**Remote-controlled demining mini excavator**

**Who and why**
- Humanitarian clearance teams search paths, gardens and ditches for anti-personnel mines by hand. They need a compact excavator that works the ground by radio, with nobody near it.
- Between tasks a driver takes the seat and uses it as an ordinary excavator.

**Volume**
- 12 machines a year.

**Clearing**
- Treat the top 150 mm of soil in strips at least 400 mm wide, setting off or bringing up the mines.
- No mine of 80 mm diameter may slip through the tool.
- Treat ground 3.5 m from the machine's turning centre.
- Work parallel to walls and ditches.
- Carry 150 kg in the tool at full reach, to any side.
- Withstand 15 kN of upward ground reaction on the tool.

**Moving**
- 3 t class, 4 t at most.
- Pass a 1.8 m gap; stand no higher than 2.8 m for transport.
- Tail swing within 1.1 m of the turning centre.
- Travel at 4 km/h or more; climb 25 degrees.
- Level its own path.

**Control and safety**
- Radio and cab control, only one in command at a time.
- The remote operator sees the tool and the ground behind.
- Stops within reach of the driver, of a bystander and of the remote operator. One failed contact must not defeat a stop.
- Fragments from a mine under the tool must not disable the machine.

**Must fit**
- The teams' buckets: 40 mm pins, 175 mm apart, 142 mm between the ears.
- Powered tools, from the seat only: ISO 16028 flat-face couplers, size 10.
- 12 V equipment.
- A driver of up to 1,000 N.

**Environment**
- Mud, dust, rain and stony soil. Field repair with hand tools.

**Design reasoning**

**What the ground asks**

The clearing tool comes first, because its weight sits at the end of the reach. A powered flail is the obvious candidate. One half of my pump gives 35 L/min at 21 MPa, or 12 kW, and a rotor would put a motor, bearings and hoses beside every blast. I choose a passive head: a curved plate full of steel tines, pressed down, rocked and drawn. Six rows of six tines stand 84 mm apart across. With 26 mm tips the gap is 58 mm, so an 80 mm mine cannot pass as the head is drawn along. Pressed straight down it can sit untouched between four tines, so every strip has to be drawn as well. The strip over the tips is 5 × 84 + 26 = 446 mm, and the tines stand 215 mm proud.

One tine may catch a root as the machine slews. At 2 m from the centre, 6 kN m gives 3 kN. At the 36 mm root under the collar that is 3,000 × 191 / 4,580 = 125 MPa, easy for hardened 42CrMo4. Drawn by the arm, a lone tine takes more; that load has to be worked out, at the stud too. Each tine has an M24 stud and a lock nut, and the plate hangs on posts 100 mm below the head's floor, which leaves room for a spanner.

The 15 kN reaction is more than the machine can press at reach. With 3.2 t centred over the tracks, the front lifts at 31.4 × 0.83 / (3.5 + 0.83) = 6 kN. I treat 15 kN as a jolt, and size structure for it, not cylinders.

**Layout**

Slewing alone cannot keep a tool parallel to a wall, so the boom swings on its own upright pin, 730 mm ahead of the turning centre, 70 degrees left and 55 right. That pin also adds reach. The boom is 1,860 and the arm 1,500. At full stretch they still bend by 17 degrees, so the arm's end lies 3,323 from the boom foot. With the tines down, it stands 730 + 90 + 3,323 = 4,143 mm from the centre.

That reach has to be balanced. A tail kept wholly within 786 mm turns in less room, but loses steel where it counts most. I let the lower counterweight slab run out to 940 and keep the upper one at 786.

Rubber tracks are quieter, but a cut ruins the whole belt. Steel chains with separate shoes can be mended in the field.

**Structure and how it is made**

At 12 a year, a casting pattern or press tool is hard to justify. Frames, swing post, boom, arm and head are mostly laser-cut S355 plate, bent or rolled where needed and MAG welded. Bosses and collars are bored in line after welding, so heat distortion does not reach the pins. The slew ring's seats are machined after welding too. Side cover and rear hood are vacuum-formed ASA, which needs only simple moulds. Their shoulder screws seat on metal, so the plastic carries no preload.

The arm is a box 120 mm wide of 6 mm plate. With 15 kN square to it at its end pin, the section just beyond the cylinder brackets sees 15,000 × 1,088 / 140,600 = 116 MPa. Under the front ends of the cylinder lugs on boom and arm, a 10 mm baffle inside carries the toe load to the side plates.

Pins are ground, hardened 42CrMo4 in greased phosphor-bronze bushes. The tool end follows the teams' buckets at 40 mm, and I keep that size for the cylinders. The worst, the blade's, pushes 134 kN: 57 MPa in double shear at the drilled section. Bending is worse, 66,800 × 32.5 / 6,190 = 351 MPa, and its fatigue at the grease outlet is still to be calculated.

**Each movement, needed against given**

I assume a 10 degree cross slope for slew and swing, and estimate 195 kg for the head and 300 kg for boom and arm. Cylinders work at 21 MPa.

- **Tracks:** 4 t on 25 degrees, with 10% rolling drag, needs 20 kN. Two drives of 2.5 kN m on a 172 mm pitch radius give 29 kN.
- **Slew:** needs 3.7 kN m before the counterweight helps; has 6. The ring's tilting moment of 21 kN m puts 4 × 21,000 / (20 × 0.48) = 8.8 kN on the most loaded of the inner ring's 20 M12 screws.
- **Swing:** needs 2.9 kN m. At its shortest lever, 93 mm, the 75/40 cylinder pulls 6.2.
- **Boom:** fully raised, the lever is 157 mm and the 80 mm bore gives 16.6 kN m against about 11.
- **Arm:** stretched level it needs 5.8 kN m; the rod side gives 9.4.
- **Head:** curled right in, the lever falls to about 49 mm. Pushing holds a load there with 3.4 kN m, against about 2.3 for head and payload together.
- **Blade:** at its shortest lever it gives 17.6 kN m, or 16 kN at the edge. Lifting the front of a 4 t machine, with its weight centred over the tracks, takes 13.

**Power and oil**

A 20 kW diesel drives a twin pump. Both halves at full pressure would take 70 L/min × 21 / 60 = 25 kW, so the pump is a power-limited type. Engine, pump, travel drives, slew ring, cylinders, main valve, radios and cameras are bought.

For radio control I could put actuators on the hand levers, but they would crowd the driver. Instead, 16 proportional valves in a milled 6061 manifold make pilot oil for eight movements, two valves each. Shuttle valves pass either that oil or the levers' oil to the main valve. The spare tool service stays on its pedal.

A changeover relay feeds the radio or the levers, never both. The key leaves the switch at "remote" and is then needed to enable the handset, so nothing moves while its holder climbs out. Two stop relays sit in series, each with its own loop through the key switch, the buttons inside and outside the cab, and the radio stop. Eight valves, blower, wiper, radios and the rest draw about 23 A; the alternator gives 40.

No wire crosses the slew joint. A rotary union carries travel, blade and leak oil. Eight hoses rise behind the swing post in a slack loop; those for arm, head and spare service run on along the boom, four of the six in clamped steel pipes.

**Facing the blast**

The front armour is 8 mm plate of 450 HB, 75 mm ahead of the cab face. Its window has a hatch that swings up and bolts shut. The hatch needs 29 N m, and a bolt holds it at both ends. Between them, three friction hinges of 10 N m would give only 30: with a little wear, 16 kg of plate could drop on someone. So each hinge gives 15 N m, 45 in all. Raising the hatch takes 29 + 45 = 74 N m, about 190 N at the pull tab 0.39 m out: a push for two hands, to be tried on the first machine. One camera looks through a low opening, one over the window and one to the rear. Sides and roof are ordinary sheet and glass. Armouring them would load the tail and roof, so the rule is that nobody sits inside during clearance. A switch in the seat backs this rule, cutting the radio's valve supply while anyone sits there. It leaves the levers live, so a sign above the key switch forbids clearing from the seat; whether that is enough is a question for the teams.

**Assembly and service**

Running gear goes on the lower frame first, then slew ring, blade and upper frame. Slew drive, post, valves, power pack, tanks and counterweight follow, then cab, covers and armour. Boom, arm and head are pinned on last. Side cover and rear hood swing open, grease tensions the tracks, and a cover behind the seat reaches starter and alternator.

**Check against the brief**

- Strip: met, 446 mm. Mine size: met while the head is drawn, with a 58 mm gap, but not by pressing alone. Depth: the 215 mm tines are long enough, but at 3.5 m the machine presses with only 6 kN, so depth in firm soil is to be tested, as is the detonation rate.
- Reach: met, 4.1 m. Work along walls: met by the swing, with the wall on the machine's right. There the strip reaches 175 mm outside the track; on the left it ends 23 mm inside the track's edge.
- 150 kg at full reach: the cylinders manage it. I estimate tipping over the side at about 235 kg without the hose guards; to be tested with them on.
- 15 kN on the tool: to be tested. The arm's sum covers only a load at its end pin, without the head cylinder's thrust. That thrust, and boom, post and head, need their own sums first.
- Mass: met on the 3.2 t estimate. Plate weights may bring it to 3.5 t.
- Gap: met, 1,592 mm. The side cover's latch stands 42 mm outside the right track.
- Height: met, 2,490 mm over the aerials. Tail: met, 940 mm.
- Speed: I expect 4.5 km/h, but it isn't shown. On 35 L/min, 4 km/h needs travel motors of at most 12.4 cm3 in their fast stage, to be confirmed by the maker. Climb: met for drive force; grip to be tested.
- Levelling: met by the blade, 1,550 mm wide like the tracks.
- Control change, view and stops: provided; faults and radio range to be tested.
- Fragments: missed. The hoses on boom and arm and the plastic covers are the weak spots. The hoses need steel guards and the tanks a steel shield inside the side cover, as thick as blast trials show; the guards' weight eats into the tipping margin. The cover clears the fuel tank's front corner by only 11 mm, so a shield too thick for that needs a smaller tank.
- Bucket pins: met, 40 mm and 175 apart, with 140 mm bosses for the 142 mm gap. Couplers, ISO 16028 size 10, and 12 V: met. Seat load: to be tested.
- Mud, dust, rain and stones: rollers, idlers and slew ring are sealed; the whole machine is to be tested. Hand-tool repair: tines and tine plate unscrew; to be tried in the field.

Two welds worry me: where a push arm meets the blade's cross beam, with the machine jacked on one corner, and in the swing post, with its cylinder at relief. Under a jacked machine or a raised boom, both must stay below 230 MPa, two thirds of the thicker plate's yield. Push arms of 120 x 60 x 8 tube would see about 320 MPa. Mine are 120 x 80 x 10, with a section modulus of 94 cm3 against 66, which makes it 320 × 66 / 94 = 225 MPa. That is too close to the limit for an estimate: the weld needs a full calculation before release, and a thicker arm if it fails. The post misses the limit: I estimate 330 MPa, close to S355's yield. It needs stiffer plating, and which of its plates, and how thick, has to be worked out. Both welds get strain gauges on the first machine. The driver can also bring the head against the blade; nothing prevents it but care. This stays open until a limit on the boom over the blade is worked out.

The post's stiffer plating, the hose guards and the tank shield are not in the model that follows. The post and the calculations still open hold up release; once these are settled, the machine may dig, but not clear until guards and shield pass blast trials.

design.py (build123d, millimetres) builds the pieces and their assembly, and ends with product, the parts list, where each made piece names the folder of its shop programs. Its other words: bodies: what moves as one, the first standing still; joins: how the copies of a body hold; joints: a tree, each at 0 in the pose drawn; stops: copies that meet at the end of a range; loops: pins that close a linkage; couples: gears, screws, belts and cables; rolls: how it runs on the floor; springs: their two ends; cables: drawn only; order: each copy with the way it comes from, and how far; show: about six seconds of the product at work; along: threaded on before the wire is fixed; digs: goes into the ground; carries: the load of its use; yearly: how many are made in a year; spec: the ratings, loads, sizes and flows of such a product; drives: what moves each axis; tools: tool points with their payload. Part 1 of 8:

FILE: design.py
"""Remote-controlled demining mini excavator of the 3 t class: armoured cab, tined head, steel tracks.

The front is -y and the machine's right side is -x. Blade, post, boom, arm, links and head are drawn
in side view: x forward, y up, z toward the right side.
"""

from collections import defaultdict, namedtuple
from functools import cache
from math import acos, asin, atan2, cos, degrees, dist, hypot, pi, radians, sin, sqrt, tan

from build123d import *


# ---------------------------------------------------------------- Pose
SLEW_POSE, BOOM_POSE, ARM_POSE = -6, 35, -44
BLADE_RANGE, SWING_RANGE, BOOM_RANGE = (-18, 18), (-55, 70), (-98, 17)
ARM_RANGE, HEAD_RANGE = (-48, 62), (-72, 108)  # the arm's stroke ends before the tines reach boom, cylinder or post

# ---------------------------------------------------------------- Stock and fits
SHEET, THIN, MEDIUM, PLATE, LUG, HEAVY, SLAB = 3, 6, 8, 10, 15, 20, 25
WELD_PLAY = 0.4  # of a boss or collar in its cut hole
ROOT_R = 0.5  # under a turned shoulder
GASKET_FITTED = 2.5  # of 3 thick rubber under its screws
RUBBER_GRIP, ENTRY_SQUEEZE = 0.4, 1.3  # of a rubber bush on its diameter, and of a cable entry seal at each side
COARSE = {3: 0.5, 4: 0.7, 6: 1, 8: 1.25, 10: 1.5, 12: 1.75, 14: 2, 16: 2, 20: 2.5, 24: 3}  # ISO 261 pitches
CLEAR = {3: 3.4, 4: 4.5, 6: 6.6, 8: 9, 10: 11, 12: 13.5, 14: 15.5, 16: 17.5, 20: 22, 24: 26}  # ISO 273 medium
WELD_NUTS = {6: (18.5, 1.5), 8: (22.5, 2), 10: (26.5, 2.5)}  # DIN 977: the flange, across and thick

# ---------------------------------------------------------------- Pivots
PinSize = namedtuple("PinSize", "bush bush_long boss collar collar_long keeper")
PIN_SIZES = {40: PinSize(48, 36, 70, 65, 40, 8), 50: PinSize(60, 45, 85, 80, 50, 10), 65: PinSize(77, 60, 110, 95, 55, 10)}
PIN_PLAY, PIN_PROUD, BUSH_PRESS, BUSH_RECESS, SEAL_WIDE = 0.2, 2, 0.09, 5, 4
SEAL_SQUEEZE = 0.9
KEEPER_IN, KEEPER_PLAY = 13, 0.5
GREASE_THREAD, GREASE_BORE, GREASE_DEEP, GREASE_OUTLET, GREASE_OUTLET_IN = 10, 9, 106, 5, 104  # M10 x 1 nipple
PIN_HEAD, HEAD_PLAY, WIDE_GREASE_THREAD, WIDE_GREASE_BORE = (50, 8), 0.5, 16, 14.5  # of the side links' pins; M16 x 1.5
GREASE_GROOVE, SHORT_COLLAR, SWING_NIPPLE_UP = (6, 0.8), 30, 45  # groove: wide and deep
LUG_R = 45
EYE, LINK_BOSS, FOOT_BOSS, ARM_BOSS, SWING_BOSS, THRUST_WASHER = 46, 140, 200, 168, 250, 4
EYE_GAP, LINK_GAP, FOOT_GAP, FORK_GAP = EYE + 2, LINK_BOSS + 2, FOOT_BOSS + 2, ARM_BOSS + 2
JAW_GAP = SWING_BOSS + THRUST_WASHER + 1
PINS = {"Short pin": (40, EYE_GAP), "Link pin": (40, LINK_GAP), "Headed pin": (40, LINK_GAP), "Foot pin": (50, FOOT_GAP), "Arm pin": (50, FORK_GAP), "Swing pin": (65, JAW_GAP)}

# ---------------------------------------------------------------- Tracks and running gear
GAUGE, SHOE_WIDE, SHOE_LONG, SHOE_THICK, GROUSER = 1250, 300, 97, 6, 16
CHAIN_PITCH, CHAIN_LINKS, SPROCKET_TEETH = 101.6, 43, 21  # the chain takes every second tooth
RAIL_IN, RAIL_OUT, RAIL_GAP, RAIL_WIDE, CHAIN_BUSH = 30, 35, 44, 22, 32
PITCH_R = CHAIN_PITCH / 2 / sin(2 * pi / SPROCKET_TEETH)
WHEELBASE = (CHAIN_LINKS - SPROCKET_TEETH / 2) * CHAIN_PITCH / 2
AXLE_Z = PITCH_R + RAIL_OUT + SHOE_THICK + GROUSER
RAIL_R = PITCH_R - RAIL_IN
SPROCKET_R, HUB_D, HUB_BOLTS, DRIVE_SPIGOT, DRIVE_BOLTS, DRIVE_SCREWS = 178, 190, 220, 165, 192, 9
IDLER_WIDE, IDLER_FLANGE_R, IDLER_FLANGE_WIDE, IDLER_RIM, IDLER_WEB, IDLER_HUB_R = 92, 153, 40, 22, 24, 42
FRAME_WIDE, FRAME_Y, FRAME_Z, FRAME_NOSE = 166, (-900, 620), (95, 305), -640
FRAME_INSIDE = FRAME_WIDE - 2 * MEDIUM
FRAME_X = (GAUGE - FRAME_WIDE) / 2  # inner faces of the side frames
ROLLER_D, ROLLER_Y, TOP_ROLLER_D, TOP_ROLLER_LONG = 80, (-540, -180, 180, 540), 60, 100
ROLLER_Z, TOP_ROLLER_Z = AXLE_Z - RAIL_R + ROLLER_D / 2, AXLE_Z + RAIL_R - TOP_ROLLER_D / 2
ROLLER_LONG, ROLLER_SHIM = 146, (40, 17)
YOKE_HIGH, YOKE_NOSE, YOKE_LONG, YOKE_GAP, GUIDE_WIDE, GUIDE_LONG, GUIDE_PLAY = 60, 30, 280, 95, 20, 330, 2
IDLER_JOURNAL, IDLER_FLATS, FORK_PLAY, CHEEK_RIB, CHEEK_TIE, CHEEK_TIE_AT = 40, 30, 0.3, (505, 45), 55, (-625, 138)
MOTOR_PLATE_R, MOTOR_PLATE_ROOT, MOTOR_HOUSING_WIDE = 130, (-55, 52), 70
# The spring's 31 kN as fitted stand against twice the chain's rated pull, 29 kN; at its stop it gives 42 kN, 740 MPa in its preset bar
RECOIL, SPRING_D, SPRING_WIRE, SPRING_COILS, SPRING_FITTED, SPRING_FREE, SPRING_SEAT = 25, 120, 24, 9, 340, 413, 110
ADJUSTER_D, ADJUSTER_FLANGE, ADJUSTER_STEM, PLUNGER_D, PLUNGER_IN, PLUNGER_OUT, PLUNGER_TAIL = 68, 12, 24, 40, 90, 45, 29
GREASE_ROOM = 20  # ahead of the plunger: so far the idler can be let back
SPRING_Y = -WHEELBASE / 2 + YOKE_LONG + SLAB
BULKHEAD_Y = SPRING_Y + SPRING_FITTED + ADJUSTER_FLANGE + PLUNGER_OUT

# ---------------------------------------------------------------- Centre frame and slew
CENTRE_LONG, CENTRE_TOP, CENTRE_BOTTOM = 740, 400, 230
WEB_AT, WEB_WINDOW_AT, WEB_WINDOW, BELLY_OPENING = 180, (105, 325), (120, 80), 320
PEDESTAL_D, RING_Z, FLANGE_D, FLANGE_BORE, FLANGE_THICK = 440, 463, 570, 410, 23
RING_RECESS, RING_SEAT_BORE, RING_PLAY, TOOLING_HOLE, TOOLING_CIRCLE = 3, 520, 0.1, 6, 550  # both rings sit in machined recesses
RING_D, RACE_D, RING_HIGH, RING_STEP, INNER_BOLTS, OUTER_BOLTS = 620, 524, 60, 10, 480, 585
MODULE, PINION_TEETH, RING_TEETH, SHIFT, BACKLASH = 5, 14, 84, 0.4, 0.3
PINION_WIDE, SPLINES, PINION_BORE, SPLINE_D, SPLINE_WIDE, SPLINE_ROUND = 50, 8, 36, 42, 7, 0.6  # ISO 14, 8 x 36 x 42
SLEW_DRIVE_AT = (0, -MODULE * (RING_TEETH - PINION_TEETH) / 2)
SLEW_SPIGOT, SLEW_BOLTS, UNION_D, UNION_BOLTS, UNION_HEAD = 100, 140, 110, 140, 80
UNION_PLATE, UNION_GRIP, RACE_NIPPLE_ANGLES, GEAR_DRAIN_AT = 160, 0.5, (-97.5, 82.5), (0, 125)
GEAR_PORT, GEAR_NIPPLE_AT, RING_ACCESS = (210, -48), (250, 572), (230, -118)  # port and access hole: radius and angle

# ---------------------------------------------------------------- Blade
BLADE_OVERALL, BLADE_PIVOT, BLADE_ARM_X = 1550, (480, 225), 240
BLADE_WIDE = BLADE_OVERALL - 2 * MEDIUM
BLADE_CHEEK = [(1602, 5), (1582, 325, 20), (1556, 364), (1540, 364), (1495, 165, 180), (1575, 5)]
MOULDBOARD = [(1585, 22), (1498, 165, 180), (1580, 315, 20), (1552, 360)]
BLADE_BEAM_X, BLADE_BEAM_Z, BLADE_BEAM_LONG = 1440, (60, 298), 1280
PUSH_ARM, PUSH_ARM_TAIL, CROSS_BEAM, CROSS_BEAM_X = (120, 80, 10), 55, (100, 100, 8), 1160
BLADE_RAM_BASE, BLADE_RAM_END = (470, 385), (1060, 225)
PRONG_LONG, PRONG_ROOT, PRONG_TIP, PRONG_PLAY = 80, 25, 10, 1  # of the lugs that fork round the cross beam
EDGE_WIDE, EDGE_PROUD, EDGE_BEVEL, EDGE_LAND = 80, 20, 30, 4

# ---------------------------------------------------------------- Upper frame
BASE_Z = RING_Z + RING_HIGH + RING_STEP - RING_RECESS
FLOOR_Z = BASE_Z + HEAVY
BODY_R, BODY_FRONT, BODY_LEFT, BODY_CORNER, BODY_DRAFT, BASE_HALF, TAIL_Y = 786, -512, 630, 170, 3, 380, 470
SWING_AT, NOSE_R, NOSE_BACK = (-120, -730), 65, -315
RIB_TOP, RIB_OFF, RIB_ANGLE, RIB_KINK_Y, WALL_Y, SKIRT_TOP = 725, 30, 18, 100, 225, 800
DECK_Z = RIB_TOP + THIN
SWING_RAM_BASE, SWING_RAM_Z, LEVER_R, LEVER_LEAD = (-470, 130), 630, 210, 10
WALL_RIB_DEEP, WALL_RIB_SPAN = 100, 140  # behind the swing cylinder
LOWER_WEIGHT, UPPER_WEIGHT, WEIGHT_INNER_R, WEIGHT_FACE = 200, 200, 735, 655
TAIL_R, TAIL_END = 685, 940  # the lower slab stands out behind, against the head's weight
WEIGHT_SCREWS = [(-290, 690), (0, 720), (290, 690), (-290, 750), (290, 750)]  # two behind each tail rib
TORQUE_TUBE, TORQUE_TUBE_LONG, TAIL_RIB_TAPER = (60, 100, 6), 102, (150, 50)  # taper: its length and the height at its end
PUMP_WINDOW, PUMP_WINDOW_AT = (170, 46), (355, 681)  # for the pump's hoses, above the left tail rib
WEIGHT_TAPPED, REAR_HOOD_BOTTOM = 48, 920
SPACER_D, SPACER_LONG, CAB_TAB, CAB_LEG, CAB_BRACKET = 32, 75, 70, 40, (36, 110)  # bracket: deep at its tip and its root
SKIRT_OPENINGS, SKIRT_OPENING_Z, SERVICE_LAP = [(-430, -120), (-30, 145)], (585, 765), 24  # to the valves
BUMPER_Z, BUMPER_HIGH, SKIRT_CUT = 630, 20, 90

# ---------------------------------------------------------------- Engine bay, tanks and valves
CRANK_AT, BELL_X, ENGINE_FEET, MOUNT_HIGH = (0, 430, 760), 285, (400, 300), 40
PUMP_SPIGOT, PUMP_BOLTS = 101.6, 146  # SAE B, two bolts
# The mounts' snubbers end their travel at 2 sideways and 2.5 up or down, where the fan has moved 9; the radiator's cushions give 1.5.
FAN_UP, FAN_D, FAN_GAP = 200, 304, 15
RADIATOR_AT, COOLER_AT, TAIL_PIPE_AT = (-365, 425), (-424, 425), (440, 545)
RADIATOR_WIDE, COOLER_WIDE, CORE_HIGH, CORE_GAP, CORE_PIN, CORE_PIN_IN = 350, 270, 470, 4, 12, 22
CUSHION_D, CUSHION_HIGH, CUSHION_HOLE, COOLER_POST_WIDE = 36, 6, 24, 40
CORE_Z = DECK_Z + CUSHION_HIGH
STAY_Z = CORE_Z + CORE_HIGH + CUSHION_HIGH
TANK_SIDE, TANK_HIGH, TANK_CORNER, TANK_AT, TANK_FEET = 290, 450, 30, [(-490, -305), (-490, 5)], (330, 70)
TANK_PORT, SPIGOT_LONG, FILLER_AT, FILLER_D, FILLER_HIGH = (75, 36), 40, (-15, 25), 70, 35
# Hose tails: root, tail and bore. The pump's 100 L/min enter the suction tail at 1.1 m/s.
SUCTION_TAIL, SMALL_TAIL, FILLER_PITCH, FILLER_THREAD = (56, 50, 44), (36, 8, 5), 2, 10  # M70 x 2
TANK_BOSS, DRAIN_AT, SENDER_AT, SIGHT_AT = (30, 12), (-90, 0), (85, -85), (60, 380)
BAFFLE_X, BAFFLE_GAP, BAFFLE_GROMMETS, DAM_X, SHROUD_RING = -333, 5, [(372, 1268), (305, 1262)], -309, 25
INTAKE_AT = (440, 1260)  # the engine draws its air through the baffle, from the cool side
DAM_NOTCHES = [(-380, 22, 760), (-70, 68, 739), (145, 70, 739)]  # for the hoses: middle, width and bottom
BATTERY, BATTERY_AT, BATTERY_BOLTS, BATTERY_CLAMP_Y = (175, 278, 175), (-552, 302), 196, 205
BATTERY_STOP, BATTERY_PLAY = (60, 20), 0.6
BAY_BRACKET_X, BAY_BRACKET_TOP, CLEANER_AT, BOTTLE_AT = (430, 610), 1300, (460, 1200), (540, 960)
VALVE_AT, VALVE_FEET, VALVE_FOOT, VALVE_SECTIONS, VALVE_PITCH, PILOT_AT = (470, -290), (130, 370), 15, 9, 32, (465, -20)
MANIFOLD, MANIFOLD_AT, MANIFOLD_SCREWS, SHUTTLE_HIGH = (300, 110, 55), (450, 100), (280, 34), 35
# Three-way cavities of size SAE 08, thread 3/4-16 UNF. Each step is a diameter and a depth; the last two are the seals' lands.
CAVITY_COLUMNS, CAVITY_PITCH, CAVITY_THREAD, CAVITY_LEAD, CAVITY_TAPPED = 8, 34, 19.05, 25.4 / 16, 13
CAVITY_MOUTH, CAVITY_SEAT, SEAT_ANGLE = 20.6, 2.5, 15  # the seat of the neck's O-ring, ISO 11926-1
CAVITY_STEPS, CAVITY_FLOOR, LEAD_IN = [(17.5, 18), (25.4 * 5 / 8, 33), (25.4 * 9 / 16, 43)], (14, 45), 30
GALLERY_Y, GALLERY_DOWN, GALLERY_D, OUTLET_D, EXPANDER_LONG = 40, (28.6, 14.3), 14.5, 6, 6.5  # down: pressure and tank
PORT_THREAD, PORT_PITCH, STUD_LONG, PORT_DEEP = 16, 1.5, 12, 15  # ISO 9974-1 ports, for studs to ISO 9974-2 and DIN 908

HOOD_WALL, HOOD_BOTTOM, HOOD_APEX, HOOD_SLOPE, HOOD_SHOULDER, HOOD_EDGE_X, SEAM = 4.6, 770, 1332, 3, 130, -335, 8
HOOD_BEAD_Z, HOOD_BEAD_HIGH = (776, 786, 806, 816), 4
CAP_WALL, CAP_GAP, CAP_EDGE_X, CAP_FOOT, CAP_RAKE = 4.1, 1, -405, 930, 35
NOSE_SEAM_X, NOSE_SEAM_Y, NOSE_PANEL_Y, NOSE_PANEL_Z = -388, -370, (-509, -345), (803, 1300)
HINGE_POST_D, HINGE_POST_TOP, SIDE_HINGE_Z, REAR_HINGE_Z, COVER_OPEN = 22, 1170, (850, 1060), (985, 1135), 80
COVER_HINGE_HALF, COVER_HINGE_OUT, COVER_LEAF, COVER_SCREW_OFF, COVER_SCREW_PITCH = 30, 20, 5, 35, 36
SIDE_LATCH_AT, REAR_LATCH_AT, LATCH_REACH, LATCH_KEEPER, PANEL_THREAD, PANEL_HOLE = (180, 835), (55, 1000), 45, (30, 20), 22, 22.5
FLAP_HINGE_AT, FLAP_HINGE_HALF, FLAP_SCREW_PITCH, FLAP_OPEN = (-392, -130), 50, 70, 85
VENT_D, VENT_PITCH, FILLER_HOLE = 35, 40, 180
SHOULDER_D, SHOULDER_THREAD, SHOULDER_PLAY, HEAD_ROOM = 8, 6, 0.2, 22  # of the covers' screws

# ---------------------------------------------------------------- Cab and armour
CAB_X, CAB_Y, CAB_TOP, SHELF_Z = (-330, 630), (-520, 465), 2245, 1340
CAB_Z = DECK_Z + SPACER_LONG + THIN  # top of the cab floor
CAB_MIDDLE = sum(CAB_X) / 2
BULKHEAD_FRONT = WALL_Y - SHEET
HOOP_DEEP, HOOP_WIDE, HOOP_WALL, HOOP_EDGE, HOOP_BEND, PANEL_IN = 60, 50, 3, 7, 180, 8
CAB_BEAM, CAB_SEAM_Z = (40, 40, 2), 2010
CAB_SEATS, CAB_FOOT = [(-289, -430), (-289, 192), (180, -479), (589, -75), (589, 192)], 60
PANE, QUARTER_PANE, PANE_CORNER, SEAL_RIM, GLASS = (480, 700), (200, 360), 70, 22, 5
SIDE_WINDOW_AT, QUARTER_AT, DOOR_WINDOW_AT, SCREEN_Z, REAR_WINDOW_Z = (-185, 1750), (230, 1890), (-140, 1750), 1745, 1630
DOORWAY_Y, DOORWAY_Z, DOOR_LAP, DOOR_HINGE_Z, DOOR_LOCK_AT = (-425, 150), (860, 2150), 22, (1120, 1830), (-310, 1240)
DOOR_TUBE, DOOR_TUBE_OFF, DOOR_FRAME_FOOT, DOOR_BOLT_WIDE, DOOR_BOLT_WAY = (20, 40, 2), 15, 875, 12, 20  # off: from the window's edge
SEAT_BOX, SEAT_BOX_WALL, SEAT_Y, CONSOLE_X, LEVER_X = (800, 320, 220), 4, 10, 305, 378
PEDAL_AT, SIDE_PEDALS, LOCK_PIVOT, LOCK_SWING = (150, -395), [(-60, -390), (330, -390)], (-25, 105), 80
SWITCH_PANEL, SWITCH_PANEL_AT, SWITCH_PITCH = (80, 250, 30), (-260, 1240), 60
SIGN, SIGN_AT = (120, 50), (-230, 1310)  # on the right wall, above the key switch
FLOOR_OPENING, FLOOR_OPENING_AT, CLEANER_OPENING, CLEANER_LID = (150, 245), (480, -308), 156, 182
ENGINE_OPENING, ENGINE_OPENING_AT, SEAT_NOTCH = (510, 260), (0, 985), (360, 140)  # to starter and alternator, with the seat off
SEAT_HOSE_WAY, SEAT_HOSE_WAY_AT, CONSOLE_HOSE_Y = (80, 76), (312, -122), -40
BLOWER, BLOWER_AT, BLOWER_SLOT, CAB_VENT_D, CAB_VENT_AT = (200, 160, 85), (390, 1330), (150, 12), 80, (300, 1900)
WIPER_Z, WIPER_BLADE, WIPER_SWEEP, WIPER_PEG, WIPER_HUB = 1465, (190, 490), 86, (-45, 0), (18, 30)
HORN_AT, HORN_LEAD_AT, BEACON_X = (-60, 1360), (-145, 1360), -110
RAIL_D, RAIL_Y, RAIL_HIGH, BELT_Z, BELT_HIGH = 16, (-290, 90), 75, 1354, 16
GRAB_LONG, GRAB_HIGH, GRAB_FRONT_Z, GRAB_REAR_AT, GRAB_DOOR_AT = 320, 55, 1350, (185, 1540), (-100, 1330)
ARMOUR_Y, ARMOUR_HALF, ARMOUR_Z, ARMOUR_CHAMFER = -595, 500, (595, 2260), (110, 85)
ARMOUR_ARCH, ARMOUR_STEP_Z, ARMOUR_WING = (-275, 60, 1115), 990, (35, 690, 1035)
ARMOUR_WINDOW, ARMOUR_WINDOW_Z, PEEPHOLE, PEEPHOLE_AT = (690, 320), 1875, (115, 90), (315, 1075)
UPPER_PEEPHOLE_AT, CAMERA_TILT, PEEPHOLE_LAP, LEAD_GROMMET_AT, LEAD_HOLE = (150, 2145), 25, 18, (-248, 1875), 16
ARMOUR_PADS, PAD_SIDE, PAD_BOLTS = [(370, 2135), (445, 1555)], 100, 62
ARMOUR_BOLTS = [(100, 955), (545, 955), (100, 640), (405, 640)]
HATCH, HATCH_AXIS_Z, HATCH_HINGE_X, HATCH_LATCH_X, HINGE_R, HINGE_HALF = (750, 345), 1700, 250, 410, 10, 50
RADIO_BOX_X, RADIO_BOX_Y, RADIO_BOX_Z, RADIO_BOX_ROUND = (-400, 200), 700, (1900, 2340), 90
RADIO_X, RADIO_Z, AERIAL_X, RADIO_PAD_AT, RADIO_PAD_BOLTS = (-270, -100, 70), 2170, (-40, 50, 140), (-50, 1970), (340, 80)
CONTROL_BOX, CONTROL_BOX_AT, BOARD, BOARD_HOLES, BOARD_THICK, BOARD_Z = (300, 160, 70), (400, 360), (240, 120), (76, 108), 1.6, 14
STOP_BUTTON_AT, ISOLATOR_AT, SHELF_GROMMET_AT, GROMMET_HOLE = (350, 740), (-150, 340), (-70, 340), 40
DOOR_HOLDER_AT, DOOR_OPEN, HOLDER_CATCH, HOLDER_STROKE = (425, 780), 174, 9, 12
DOOR_GAP, DOOR_FOAM, DOOR_FOAM_WIDE = 3.5, 5, 10
BOLT_CATCH, BOLT_STROKE, HATCH_LATCH_Y, HATCH_KNOB = 12, 15, 255, (36, 6)  # knob: along the case and across
HATCH_KEEPER, HATCH_KEEPER_Z, KEEPER_RAMP, KEEPER_LAND, HATCH_GRIP = (24, 58), 1350, 30, 1.5, (18, 24)

BOOM_FOOT, BOOM_RAM_BASE, POST_WEB_X, POST_BACK, JAW_R, JAW_FRONT, POST_FRONT = (90, 1010), (205, 750), 70, 66, 72, 155, 260
POST_FACE_X, POST_SNIPE, POST_RIB_Z, POST_RIB_DEEP = 140, 15, 590, 55  # face: of the front web
JAW_Z = BASE_Z - 1  # top of the lower jaw

# ---------------------------------------------------------------- Boom, from its foot, x toward the arm's pivot
BOOM_LONG, BOOM_HALF, FOOT_R, FORK_R, FORK_LONG, FLANGE_IN = 1860, 85, 65, 58, 430, 6
BOOM_BACK_KNEE, BOOM_BELLY_KNEE = (713, 726, 330), (740, 507, 260)
BOOM_BACK_END, BOOM_BELLY_END = (1708, 148), (1656, 51)
BOOM_RAM_END, ARM_RAM_BASE = (926, 319), (1033, 766)
BACK_LUG_TOE, BELLY_LUG_TOE = 510, 470  # the cylinder lugs' front toes, from the knees
KNEE_LEAD, KNEE_BAFFLE_ANGLES = 125, (90, 87)  # lead: of the belly's knee over the back's; angles: on the belly's and the back's bend
GUARD_WIDE, GUARD_FRONT, GUARD_DEEP, GUARD_SPAN, GUARD_SCREWS = 110, 55, 75, (34, 630), (48, 12)
PIPE_D, PIPE_WALL, PIPE_PITCH, PIPE_Z, PIPE_ENDS, PIPE_STAGGER = 14, 1.5, 29, 63, (330, 170), 60
CLAMP, CLAMP_PAD = (30, 53, 27), (36, 28)  # DIN 3015-3, group 2: along, across and high
PIPE_HIGH = PLATE + CLAMP[2] / 2
BOOM_CLAMPS = ((70,), (-420, -60))  # from the pipe's start and from its end

# ---------------------------------------------------------------- Arm, from its pivot, and the head linkage
ARM_LONG, ARM_HALF, ARM_TIP_R = 1500, 60, 44
ARM_ROOT = ((-132, 120), (-22, -82))
ARM_RAM_END, HEAD_RAM_BASE, LINK_AT = (-207, 232), (230, 260), (1320, 4)
HEEL_TOE = 545  # the heels' front toe, along the arm's top
ARM_PIPE = [(330, 45), (850, 15, 60), (950, -45)]
ARM_CLAMPS = (100, 440)
SIDE_LINK, TIPPING_LINK, LINK_END_R, LINK_WAIST, TIPPING_GAP = 275, 320, 44, 22, 66

# ---------------------------------------------------------------- Head, from the arm's tip
HEAD_PINS, HEAD_PIN_ANGLE, HEAD_HALF, HEAD_FLOOR_WIDE = 175, -30, 255, 550
HEAD_TUBE, HEAD_TUBE_AT, HEAD_TUBE_HALF = (60, 5), (16, -92), HEAD_HALF + 5
HEAD_KNEE, HEAD_HEEL, HEAD_MOUTH, HEAD_BACK_BEND = (311, -223), (438, -450), [(-85, -190), (-185, -424), (-229, -650)], (216, -238, 300)
HEAD_BRACE = 4
HEAD_WEAR_PLATE = [(-78, -205), (-173, -427), (-209, -612), (-50, -605), (55, -250)]
TINE_PLATE_WIDE, TINE_PLATE_START, FACET, FACET_ANGLES, FACET_BEND = 570, (-229, -750), 120, (2, 8, 14, 20, 26, 32), 30
TINES_ACROSS, TINE_PITCH, TINE_D, TINE_TIP_D, TINE_LONG, TINE_THREAD, TINE_THREAD_LONG = 6, 84, 36, 26, 215, 24, 42
TINE_FLATS, TINE_COLLAR, TINE_FILLET, TINE_PLAIN, TINE_HOLE = 41, 18, 2, 6, 25  # plain: the stud's length without thread
HEAD_POST_D, HEAD_POST_LONG, HEAD_POST_Z, HEAD_POST_ROWS, HEAD_FLOOR_NOSE, LIP_WIDE = 36, 100, (-252, 0, 252), (1, 4), 55, 60

# ---------------------------------------------------------------- Cylinders: bore, rod, neck at the base, kg
Ram = namedtuple("Ram", "bore rod neck kg")
RAMS = {"blade": Ram(90, 45, 200, 19), "swing": Ram(75, 40, 110, 20), "boom": Ram(80, 45, 54, 27), "arm": Ram(75, 45, 140, 29), "head": Ram(65, 40, 160, 22)}
RAM_WALL, RAM_CAP, PISTON, GLAND, EYE_R = 7.5, 20, 45, 45, 40
PRESSURE = 21  # MPa


# ================================================================ Outlines
def polar(r, angle, centre=(0, 0)):
    return centre[0] + r * cos(radians(angle)), centre[1] + r * sin(radians(angle))


def heading(a, b):
    return degrees(atan2(b[1] - a[1], b[0] - a[0]))


def toward(a, b, along, left=0):
    """The point so far from a toward b, and so far to the left of that line."""
    return polar(left, heading(a, b) + 90, polar(along, heading(a, b), a))


def meet(line, left, other, other_left):
    """How far along a line, moved to its left, it crosses another."""
    start, mark = toward(*line, 0, left), toward(*other, 0, other_left)
    return turned((mark[0] - start[0], mark[1] - start[1]), -heading(*other))[1] / sin(radians(heading(*line) - heading(*other)))


def turned(point, angle):
    return polar(hypot(*point), heading((0, 0), point) + angle)


def grid(centre, wide, high):
    """Two or four points, so far apart about the centre."""
    return [(centre[0] + x, centre[1] + y) for x in sorted({-wide / 2, wide / 2}) for y in sorted({-high / 2, high / 2})]


def bolt_circle(d, count, start=0, centre=(0, 0)):
    return [polar(d / 2, start + 360 * k / count, centre) for k in range(count)]


def tangent(a, b):
    """The ends of the line from circle a to circle b. A circle is (x, y, r), r positive where the path turns left."""
    normal = heading(a, b) - degrees(asin((b[2] - a[2]) / dist(a[:2], b[:2]))) - 90
    return polar(a[2], normal, a), polar(b[2], normal, b)


def corner(before, point, after):
    """The circle that rounds the corner (x, y, r) of a polyline."""
    if len(point) == 2:
        return (*point, 0)
    turn = (heading(point, after) - heading(before, point) + 180) % 360 - 180
    r = point[2] if turn > 0 else -point[2]
    return (*toward(point, after, point[2] * tan(radians(abs(turn) / 2)), r), r)


def path(*points):
    """The circles of a polyline whose corners are (x, y) or (x, y, r)."""
    return [corner(points[k - 1], p, points[(k + 1) % len(points)]) for k, p in enumerate(points)]


def beside(circles, left):
    """The path that runs so far to the left."""
    return [(x, y, r - left) for x, y, r in circles]


def legs(circles):
    return [tangent(a, b) for a, b in zip(circles, circles[1:])]


def curves(circles, closed=False):
    """The lines and arcs of a path."""
    lines = legs([*circles, circles[0]] if closed else circles)
    edges = []
    for k, (start, end) in enumerate(lines):
        edges.append(Edge.make_line(start, end))
        following = lines[(k + 1) % len(lines)][0]
        if (closed or k + 1 < len(lines)) and dist(end, following) > 1e-6:
            edges.append(Edge.make_tangent_arc(end, Vector(end) - Vector(start), following))
    return edges


def filled(edges):
    face = Face(Wire(edges))
    return face if face.normal_at().Z > 0 else -face


def wrapped(*circles):
    """The face inside a band that runs anticlockwise round the circles."""
    return filled(curves(circles, closed=True))


def outline(*points):
    return wrapped(*path(*points))


def strip(circles, thick, left=0):
    """The section of a bent plate that lies to the left of a path."""
    near, far = beside(circles, left), beside(circles, left + thick)
    ends = [Edge.make_line(legs(near)[k][k], legs(far)[k][k]) for k in (0, -1)]
    return filled([*curves(near), ends[1], *curves(far), ends[0]])


def panel(centre, wide, high, r=0):
    (x0, y0), _, _, (x1, y1) = grid(centre, wide, high)
    return outline(*[(*p, r) if r else p for p in ((x0, y0), (x1, y0), (x1, y1), (x0, y1))])


def gear(teeth, tip, root, thin):
    """An involute wheel of the slew gearing, 20 degrees, with a tooth on +x that is so much thinner than the standard's."""
    pitch = MODULE * teeth / 2
    base = pitch * cos(radians(20))
    involute = lambda r: tan(acos(base / r)) - acos(base / r)
    half = lambda r: degrees((MODULE * (pi / 2 + 2 * SHIFT * tan(radians(20))) - thin) / 2 / pitch + involute(pitch) - involute(max(r, base)))
    low = max(root, base)
    radii = [low + (tip - low) * (k / 5) ** 1.5 for k in range(6)]
    edges = []
    for k in range(teeth):
        at, step = 360 * k / teeth, 360 / teeth
        rise, fall = [polar(r, at - half(r)) for r in radii], [polar(r, at + half(r)) for r in radii[::-1]]
        edges += [Edge.make_spline(rise), Edge.make_three_point_arc(rise[-1], polar(tip, at), fall[0]), Edge.make_spline(fall)]
        floor = [polar(root, a) for a in (at + half(root), at + step / 2, at + step - half(root))]
        edges.append(Edge.make_three_point_arc(*floor))
        if low > root:
            edges += [Edge.make_line(polar(root, at - half(root)), rise[0]), Edge.make_line(fall[-1], floor[0])]
    return filled(edges)


def half_section(*points):
    """Half the section of a round piece, from (r, z) points, to be revolved about z."""
    return Plane.XZ * outline(*points)


def sleeve(outer, bore, z0, z1, edge=1):
    """Half the section of a tube with chamfered ends."""
    a, b = bore / 2, outer / 2
    return half_section((a + edge, z0), (b - edge, z0), (b, z0 + edge), (b, z1 - edge), (b - edge, z1), (a + edge, z1), (a, z1 - edge), (a, z0 + edge))


def box_section(wide, high, wall, edge=None):
    edge = edge or 2 * wall
    return Face(panel((0, 0), wide, high, edge).outer_wire(), [panel((0, 0), wide - 2 * wall, high - 2 * wall, edge - wall).outer_wire()])


def facing(point, way, x=None):
    return Location(Plane(origin=point, z_dir=way, x_dir=x))


def block(x0, x1, y0, y1, z0, z1, r=0):
    return Solid.extrude(Pos(0, 0, z0) * panel(((x0 + x1) / 2, (y0 + y1) / 2), x1 - x0, y1 - y0, r), (0, 0, z1 - z0))


def drum(start, way, d, long):
    return Solid.make_cylinder(d / 2, long, Plane(origin=start, z_dir=way))


def hexagon(across_flats, z0, z1):
    return Solid.extrude(Pos(0, 0, z0) * outline(*bolt_circle(across_flats / cos(pi / 6), 6)), (0, 0, z1 - z0))


def holes(d, points, depth=None):
    """Holes along z, or along the z of each place: through, or so deep."""
    with Locations(*points):
        Hole(d / 2, depth)


def cut_through(face):
    extrude(face, 3000, both=True, mode=Mode.SUBTRACT)


def collar_holes(d, *points):
    holes(PIN_SIZES[d].collar + WELD_PLAY, points)


def boss_holes(d, *points):
    holes(PIN_SIZES[d].boss + WELD_PLAY, points)


# ================================================================ Frames and places
X, Y, Z = Vector(1, 0, 0), Vector(0, 1, 0), Vector(0, 0, 1)
FLIP = Rot(180, 0, 0)
SIDE = facing((0, 0, 0), -X, -Y)
SIDES = {"right": -1, "left": 1}


def upright(x):
    """For a plate drawn in y and z, which runs from x toward +x."""
    return facing((x, 0, 0), X, Y)


def across(y):
    """For a plate drawn in x and z, which runs from y toward -y."""
    return facing((0, y, 0), -Y, X)


def pair(frame, gap, thick):
    """Two plates with a gap between them, the one on the frame's +z side first."""
    return [frame * Pos(0, 0, gap / 2), frame * Pos(0, 0, -gap / 2 - thick)]


def both_ends(frame, half):
    return [frame * Pos(0, 0, half), frame * FLIP * Pos(0, 0, half)]


def between(a, b):
    """In a side view: the frame at a whose x points to b."""
    return Pos(*a) * Rot(0, 0, heading(a, b))


def on_edge(a, b, along, left=0):
    """In a side view: the frame on the line from a to b, x along it, z to its left."""
    return between(a, b) * Pos(along, left, 0) * Rot(-90, 0, 0)


def seen(frame, point, source):
    """A side view's point of one frame in the coordinates of another."""
    p = (frame.inverse() * source * Pos(*point)).position
    return p.X, p.Y


def apex(head_angle):
    """The pin of the head's cylinder, side links and tipping link, on the arm."""
    pin = polar(HEAD_PINS, HEAD_PIN_ANGLE - ARM_POSE + head_angle, (ARM_LONG, 0))
    span = dist(LINK_AT, pin)
    along = (SIDE_LINK**2 - TIPPING_LINK**2 + span**2) / (2 * span)
    return toward(LINK_AT, pin, along, sqrt(SIDE_LINK**2 - along**2))


UPPER = Rot(0, 0, SLEW_POSE)
POST = UPPER * Pos(*SWING_AT)
POST_SIDE = POST * SIDE
BOOM = POST_SIDE * Pos(*BOOM_FOOT) * Rot(0, 0, BOOM_POSE)
ARM = BOOM * Pos(BOOM_LONG, 0) * Rot(0, 0, ARM_POSE - BOOM_POSE)
HEAD = ARM * Pos(ARM_LONG, 0) * Rot(0, 0, -ARM_POSE)
HEAD_PIN = polar(HEAD_PINS, HEAD_PIN_ANGLE)
SIDE_LINKS = ARM * between(LINK_AT, apex(0))
TIPPING = ARM * between(apex(0), seen(ARM, HEAD_PIN, HEAD))
LEVER_END = polar(LEVER_R, 180 + LEVER_LEAD)
SWING_PLANE = UPPER * Pos(0, 0, SWING_RAM_Z)
TRACKS = {side: Pos(s * GAUGE / 2, 0, 0) for side, s in SIDES.items()}
SPROCKETS = {side: facing((s * GAUGE / 2, WHEELBASE / 2, AXLE_Z), s * X, Z) for side, s in SIDES.items()}
IDLERS = {side: track * upright(0) * Pos(-WHEELBASE / 2, AXLE_Z) for side, track in TRACKS.items()}
TENSIONERS = {side: track * facing((0, SPRING_Y, AXLE_Z), Y, X) for side, track in TRACKS.items()}
ROLLERS = [track * upright(0) * Pos(y, ROLLER_Z) for track in TRACKS.values() for y in ROLLER_Y]
TOP_ROLLERS = [track * upright(0) * Pos(0, TOP_ROLLER_Z) for track in TRACKS.values()]
BLADE_ARMS = {side: SIDE * Pos(0, 0, -s * BLADE_ARM_X) for side, s in SIDES.items()}
DRIVE_SEAT = -FRAME_WIDE / 2  # the motor plate's face, from the track's middle
PINION_Z = RING_Z + (RING_HIGH - PINION_WIDE) / 2
PINION = UPPER * Pos(*SLEW_DRIVE_AT, PINION_Z) * Rot(0, 0, -90)
SLEW_DRIVE = UPPER * Pos(*SLEW_DRIVE_AT, FLOOR_Z)
ENGINE = UPPER * Pos(*CRANK_AT)
PUMP = ENGINE * facing((BELL_X, 0, 0), X, Y)
TANKS = [UPPER * Pos(*at, DECK_Z) for at in TANK_AT]
MANIFOLD_PLACE = UPPER * Pos(*MANIFOLD_AT, FLOOR_Z + SHUTTLE_HIGH)
BAY_FACE = UPPER * facing((0, WALL_Y + PLATE, 0), Y, -X)
SEAT = UPPER * Pos(CAB_MIDDLE, SEAT_Y, CAB_Z + SEAT_BOX[2])
CONTROL = UPPER * Pos(*CONTROL_BOX_AT, SHELF_Z)
CAB_FACE_Y, ARMOUR_BACK_Y = CAB_Y[0] + PANEL_IN, ARMOUR_Y + MEDIUM
RIGHT_FACE = UPPER * facing((CAB_X[0] + PANEL_IN, 0, 0), -X, -Y)  # x forward
LEFT_FACE = UPPER * upright(CAB_X[1] - PANEL_IN)
FRONT_FACE = UPPER * across(CAB_FACE_Y)
REAR_FACE = UPPER * facing((0, CAB_Y[1] - PANEL_IN, 0), Y, -X)  # x toward the right side
ARMOUR_FACE = UPPER * across(ARMOUR_Y)
FIRE_FACE = UPPER * across(BULKHEAD_FRONT) * Pos(*ENGINE_OPENING_AT)
BLOWER_PLACE = FRONT_FACE * Pos(*BLOWER_AT, -SHEET) * Rot(0, 180, 0)
WIPER = FRONT_FACE * Pos(CAB_MIDDLE, WIPER_Z)
WIPER_PARKED = WIPER * Rot(0, 0, 90 + WIPER_SWEEP / 2)
DOOR = LEFT_FACE * Pos(0, 0, DOOR_GAP)
DOOR_LOCK = DOOR * Pos(*DOOR_LOCK_AT)
DOOR_HOLDER_PLACE = UPPER * facing((BODY_LEFT, *DOOR_HOLDER_AT), X, Y)
LEFT_SIDE = UPPER * upright(BODY_LEFT)
LOCK_LEVER, BLADE_LEVER = [SEAT * Pos(s * LEVER_X, 0) for s in (1, -1)]
SWITCH_FACE = UPPER * Pos(CAB_X[0] + PANEL_IN + SHEET, *SWITCH_PANEL_AT)
SWITCH_AT = [(SWITCH_PANEL[0] / 2 - 2, (k - 1.5) * SWITCH_PITCH) for k in range(4)]
RADIO_FACE = UPPER * facing((0, CAB_Y[1] + SHEET, 0), Y, -X)
WINDOWS = [
    RIGHT_FACE * Pos(-SIDE_WINDOW_AT[0], SIDE_WINDOW_AT[1]),
    FRONT_FACE * Pos(CAB_MIDDLE, SCREEN_Z) * Rot(0, 0, 90),
    REAR_FACE * Pos(-CAB_MIDDLE, REAR_WINDOW_Z) * Rot(0, 0, 90),
    DOOR * Pos(*DOOR_WINDOW_AT, SHEET),
]
QUARTER_WINDOW = RIGHT_FACE * Pos(-QUARTER_AT[0], QUARTER_AT[1])
DOOR_AXIS_Y = DOORWAY_Y[1] + DOOR_LAP + HINGE_R
# Hinges: z along the pin, -y toward the plate that carries them, +x toward the leaf.
HATCH_HINGES = [ARMOUR_FACE * facing((CAB_MIDDLE + s * HATCH_HINGE_X, HATCH_AXIS_Z, HINGE_R), -X, -Y) for s in (-1, 0, 1)]
DOOR_HINGES = [LEFT_FACE * facing((DOOR_AXIS_Y, z, HINGE_R), Y, -X) for z in DOOR_HINGE_Z]
HINGE_SCREW_OFF, LEAF_SCREW_OFF, HINGE_SCREW_PITCH, LOCK_SCREWS = 22, 44, 70, grid((0, 0), 0, 100)
WALL_HINGE_SCREWS = [p for z in DOOR_HINGE_Z for p in grid((DOOR_AXIS_Y + HINGE_SCREW_OFF, z), 0, HINGE_SCREW_PITCH)]
DOOR_HINGE_SCREWS = [(y - HINGE_SCREW_OFF - LEAF_SCREW_OFF, z) for y, z in WALL_HINGE_SCREWS]
HATCH_PLACE = ARMOUR_FACE * Pos(CAB_MIDDLE, HATCH_AXIS_Z - HINGE_R, 2 * HINGE_R - MEDIUM)
HATCH_LATCH_SEAT = Pos(HATCH_LATCH_X - CAB_MIDDLE, -HATCH_LATCH_Y, MEDIUM) * Rot(0, 0, 180)
HATCH_LATCH = HATCH_PLACE * HATCH_LATCH_SEAT
CAMERA_OFF, CAMERA_FEET, CAMERA_BOOT = 65, 44, (15, 8)  # from the lens to the foot's screws, between them, and the lead's boot
LOW_CAMERA_AT = (PEEPHOLE_AT[0] - CAMERA_OFF, PEEPHOLE_AT[1])
HIGH_CAMERA = UPPER * across(ARMOUR_BACK_Y + 16) * Pos(*UPPER_PEEPHOLE_AT) * Rot(CAMERA_TILT, 0, 0) * Pos(-CAMERA_OFF, 0, -70)
REAR_CAMERA_AT = (-sum(RADIO_BOX_X) / 2 - CAMERA_OFF, RADIO_BOX_Z[0] + 110)
CAMERAS = [FRONT_FACE * Pos(*LOW_CAMERA_AT), HIGH_CAMERA, UPPER * facing((0, RADIO_BOX_Y, 0), Y, -X) * Pos(*REAR_CAMERA_AT)]
PAD_CENTRES = [(CAB_MIDDLE + s * x, z) for x, z in ARMOUR_PADS for s in (-1, 1)]
PAD_HOLES = [p for at in PAD_CENTRES for p in grid(at, PAD_BOLTS, PAD_BOLTS)]

# The plan of the body's right side, from the tail to the front.
FRONT_NORMAL = -90 - BODY_DRAFT
FRONT_EDGE = (HOOD_EDGE_X, BODY_FRONT)
CORNER_OUT = BODY_R - BODY_CORNER + 0.3  # leaves a short flat between the two rolls
CORNER_ANGLE = degrees(acos((turned(FRONT_EDGE, -FRONT_NORMAL)[0] - BODY_CORNER) / CORNER_OUT))
BODY_CIRCLES = [(0, 0, BODY_R), *[(*polar(CORNER_OUT, FRONT_NORMAL + s * CORNER_ANGLE), BODY_CORNER) for s in (-1, 1)]]
SKIRT_ANGLE = 180 - degrees(asin((TAIL_Y - 20) / BODY_R))
SKIRT_PATH = [(*polar(15, SKIRT_ANGLE - 90, polar(BODY_R, SKIRT_ANGLE)), 0), *BODY_CIRCLES[:2], (*FRONT_EDGE, 0)]
BUMPER_PATH = [*SKIRT_PATH[:-1], (*polar(SKIRT_CUT, FRONT_NORMAL - 90, FRONT_EDGE), 0)]
CAP_FRAME = Pos(CAP_EDGE_X, BODY_FRONT, CAP_FOOT) * Rot(CAP_RAKE, 0, 0)
FILLER = (TANK_AT[0][0] + FILLER_AT[0], TANK_AT[0][1] + FILLER_AT[1])


def on_flank(angle, z, out=0):
    """On the covers' upright face, with y up."""
    return facing((*polar(BODY_R + out, angle), z), (*polar(1, angle), 0), (*polar(1, angle + 90), 0))


def on_crown(x, y, out=0):
    """On the covers' conical top."""
    normal = Vector(*polar(sin(radians(HOOD_SLOPE)), heading((0, 0), (x, y))), cos(radians(HOOD_SLOPE)))
    return facing(Vector(x, y, HOOD_APEX - hypot(x, y) * tan(radians(HOOD_SLOPE))) + normal * out, normal)


# The covers' hinges: z along the pin, x out of the cover, y toward the leaf. Side cover and rear hood hang on one post in their seam.
SEAM_ANGLE = 180 - degrees(asin((TAIL_Y - SEAM / 2) / (BODY_R + HOOD_WALL / 2)))
HINGE_POST_AT = polar(BODY_R - THIN - HINGE_POST_D / 2, SEAM_ANGLE)
SIDE_HINGES, REAR_HINGES = [[Rot(0, 0, SEAM_ANGLE) * Pos(BODY_R + COVER_HINGE_OUT, 0, z) * turn for z in heights] for heights, turn in ((SIDE_HINGE_Z, Rot()), (REAR_HINGE_Z, FLIP))]
LEAF_SEATS = [Pos(-BODY_R - COVER_HINGE_OUT, 0) * on_flank(degrees(COVER_SCREW_OFF / BODY_R), s * COVER_SCREW_PITCH / 2) for s in (-1, 1)]
HOOD_SEATS, REAR_SEATS = [[hinge * seat for hinge in hinges for seat in LEAF_SEATS] for hinges in (SIDE_HINGES, REAR_HINGES)]
SIDE_LATCH, REAR_LATCH = on_flank(*SIDE_LATCH_AT, HOOD_WALL), on_flank(*REAR_LATCH_AT, HOOD_WALL)
CROWN = Plane(on_crown(*FLAP_HINGE_AT, COVER_HINGE_OUT))
FLAP_HINGE = facing(CROWN.origin, X.cross(CROWN.z_dir), CROWN.z_dir)
FLAP_FOOT_X = HOOD_WALL - COVER_HINGE_OUT
FLAP_LEAF_X = FLAP_FOOT_X + CAP_GAP + CAP_WALL
FOOT_SEATS, CAP_SEATS = [[facing((x, y, s * FLAP_SCREW_PITCH / 2), -X) for s in (-1, 1)] for x, y in ((FLAP_FOOT_X, -COVER_SCREW_OFF), (FLAP_LEAF_X, COVER_SCREW_OFF))]
# The baffle parts the bay. The fan draws 0.5 m3/s in through 0.09 m2 of vents on its right side, and out at the tail, the louvres and the floor.
HOOD_VENTS = [on_flank(149 + degrees(k * VENT_PITCH / BODY_R), 850 + j * VENT_PITCH) for k in range(6) for j in range(9)]
REAR_VENTS = [on_flank(90 + degrees(k * VENT_PITCH / BODY_R), 1010 + j * VENT_PITCH) for k in (*range(-6, 7), *range(9, 17)) for j in range(5)]

# The ribs and the bolts of the slew ring that stand clear of them.
RIB_START = sqrt((PIN_SIZES[65].boss / 2) ** 2 - RIB_OFF**2) + 0.2
RIGHT_RIB_X = SWING_AT[0] - RIB_OFF

LEFT_RIB_FROM = polar(RIB_START, 90 - RIB_ANGLE, polar(RIB_OFF, -RIB_ANGLE, SWING_AT))
LEFT_RIB_KINK = (LEFT_RIB_FROM[0] + (RIB_KINK_Y - LEFT_RIB_FROM[1]) * tan(radians(RIB_ANGLE)), RIB_KINK_Y)
# At the cross wall each rib steps outward by a torque tube, and runs on beside the engine to the counterweight.
TORQUE_TUBE_X = (RIGHT_RIB_X - LUG - TORQUE_TUBE_LONG, LEFT_RIB_KINK[0] + LUG)
TAIL_RIB_X = (TORQUE_TUBE_X[0] - HEAVY, TORQUE_TUBE_X[1] + TORQUE_TUBE_LONG)
OUTER_SCREWS = [polar(OUTER_BOLTS / 2, 15 * k) for k in (0, 1, 2, 4, 5, 6, 7, 8, 10, 11, 12, 13, 14, 15, 17, 18, 20, 21, 22, 23)]
INNER_SCREWS = bolt_circle(INNER_BOLTS, 20, 9)
UNION_STOP_SCREWS = grid((0, 0), UNION_PLATE - 36, UNION_PLATE - 36)
# As the upper frame turns, its grease port passes over all the ring's teeth, and its access hole over each screw of the inner ring.
GEAR_PORT_AT, RING_ACCESS_AT = polar(*GEAR_PORT), polar(*RING_ACCESS)
GEAR_NIPPLE = across(BODY_FRONT) * Pos(*GEAR_NIPPLE_AT)
RACE_NIPPLES = [Rot(0, 0, angle) * facing((RING_D / 2, 0, (RING_HIGH + RING_STEP) / 2), X) for angle in RACE_NIPPLE_ANGLES]
# Each cooler stands by two pins in rubber cushions of the deck, and is held by two more under the stays.
CORE_PINS = [*grid(RADIATOR_AT, 0, RADIATOR_WIDE - 2 * CORE_PIN_IN), *grid(COOLER_AT, 0, COOLER_WIDE - 2 * CORE_PIN_IN)]
COOLER_POSTS = grid((BAFFLE_X - COOLER_POST_WIDE / 2, RADIATOR_AT[1]), 0, RADIATOR_WIDE + 2 * CORE_GAP + HEAVY)
STAY_SCREWS = [p for at in COOLER_POSTS for p in grid(at, COOLER_POST_WIDE / 2, 0)]
TANK_SCREWS = [p for at in TANK_AT for p in grid(at, *TANK_FEET)]
BATTERY_SCREWS = grid((BATTERY_AT[0], BATTERY_CLAMP_Y), BATTERY_BOLTS, 0)
ISOLATOR_SCREWS = grid(ISOLATOR_AT, 0, 70)
VALVE_SCREWS, PILOT_SCREWS = grid(VALVE_AT, *VALVE_FEET), grid(PILOT_AT, 0, 90)
BASE_THREADS = {12: bolt_circle(SLEW_BOLTS, 6, 0, SLEW_DRIVE_AT) + grid(CRANK_AT, *ENGINE_FEET), 10: UNION_STOP_SCREWS, 8: grid(MANIFOLD_AT, *MANIFOLD_SCREWS)[:2]}
CLEANER_SCREWS, BOTTLE_SCREWS = grid(CLEANER_AT, 0, 170), grid((BOTTLE_AT[0], BOTTLE_AT[1] + 105), 70, 0)
CAVITY_X = [(k - (CAVITY_COLUMNS - 1) / 2) * CAVITY_PITCH for k in range(CAVITY_COLUMNS)]
CAVITY_AT = [(x, s * CAVITY_PITCH / 2) for x in CAVITY_X for s in (-1, 1)]
GALLERIES = [(s * GALLERY_Y, MANIFOLD[2] - down) for s, down in zip((1, -1), GALLERY_DOWN)]
CROSS_DRILLINGS = [facing((x, s * MANIFOLD[1] / 2, z), s * Y) for s, (_, z) in zip((1, -1), GALLERIES) for x in CAVITY_X]
DRAINS = [(x + DRAIN_AT[0], y + DRAIN_AT[1]) for x, y in TANK_AT]
SIGHT_SEAT = facing((-TANK_SIDE / 2, -SIGHT_AT[0], SIGHT_AT[1]), -X)
SERVICE_SPAN = [(SKIRT_OPENINGS[0][0], SKIRT_OPENING_Z[0]), (SKIRT_OPENINGS[1][1], SKIRT_OPENING_Z[1])]
SERVICE_AT, SERVICE_SIZE = [(a + b) / 2 for a, b in zip(*SERVICE_SPAN)], [b - a for a, b in zip(*SERVICE_SPAN)]
SERVICE_SCREWS = [*grid(SERVICE_AT, *[size + SERVICE_LAP for size in SERVICE_SIZE]), *grid(SERVICE_AT, 0, SERVICE_SIZE[1] + SERVICE_LAP)]
FLOOR_SCREWS = grid(FLOOR_OPENING_AT, FLOOR_OPENING[0] + SERVICE_LAP, FLOOR_OPENING[1] - SERVICE_LAP)
ENGINE_COVER_SCREWS = [*grid((0, 0), *[size + SERVICE_LAP for size in ENGINE_OPENING]), *grid((0, 0), 0, ENGINE_OPENING[1] + SERVICE_LAP)]
BLOWER_SCREWS = grid((0, 0), BLOWER[0] + 24, 100)
CLEANER_LID_AT = (WALL_Y + PLATE + 82, CLEANER_AT[1])
CLEANER_LID_SCREWS, HOLDER_SCREWS = grid(CLEANER_LID_AT, CLEANER_LID - 30, CLEANER_LID - 30), grid((0, 0), 48, 0)
SEAT_SCREWS, LEVER_SCREWS, SIDE_PEDAL_SCREWS = grid((0, 0), 456, 240), grid((0, 0), 0, 130), grid((0, 0), 0, 116)
PEDAL_SCREWS = [*grid(PEDAL_AT, 220, 0), *[(x + u, y + v) for x, y in SIDE_PEDALS for u, v in SIDE_PEDAL_SCREWS]]
CONSOLES = [(s * CONSOLE_X, 0) for s in (-1, 1)]
CONSOLE_SCREWS = [*[p for at in CONSOLES for p in grid(at, 0, 270)], *[(s * LEVER_X, y) for s in (-1, 1) for _, y in LEVER_SCREWS]]
CONTROL_SCREWS = grid((0, 0), CONTROL_BOX[0] + 24, 110)
SHELF_SCREWS = [(CONTROL_BOX_AT[0] + x, CONTROL_BOX_AT[1] + y) for x, y in CONTROL_SCREWS] + ISOLATOR_SCREWS
LID_SCREWS = grid((0, 0), CONTROL_BOX[0] - 16, CONTROL_BOX[1] - 16)
BOARD_SCREWS = [*grid((0, 0), *BOARD_HOLES), *grid((0, 0), 3 * BOARD_HOLES[0], BOARD_HOLES[1])]
GLAND_X, PLUG_Y = [35 * k for k in range(-3, 4)], -42
GLANDS = [facing((x, -CONTROL_BOX[1] / 2, 42), -Y) for x in GLAND_X]
RADIO_SCREWS = [p for x in RADIO_X for p in grid((x, RADIO_Z), 0, 170)]
SHELL_SCREW_Y = CAB_Y[1] + 28
SHELL_SCREW_X = (RADIO_BOX_X[0] + 70, RADIO_BOX_X[1] - 70)
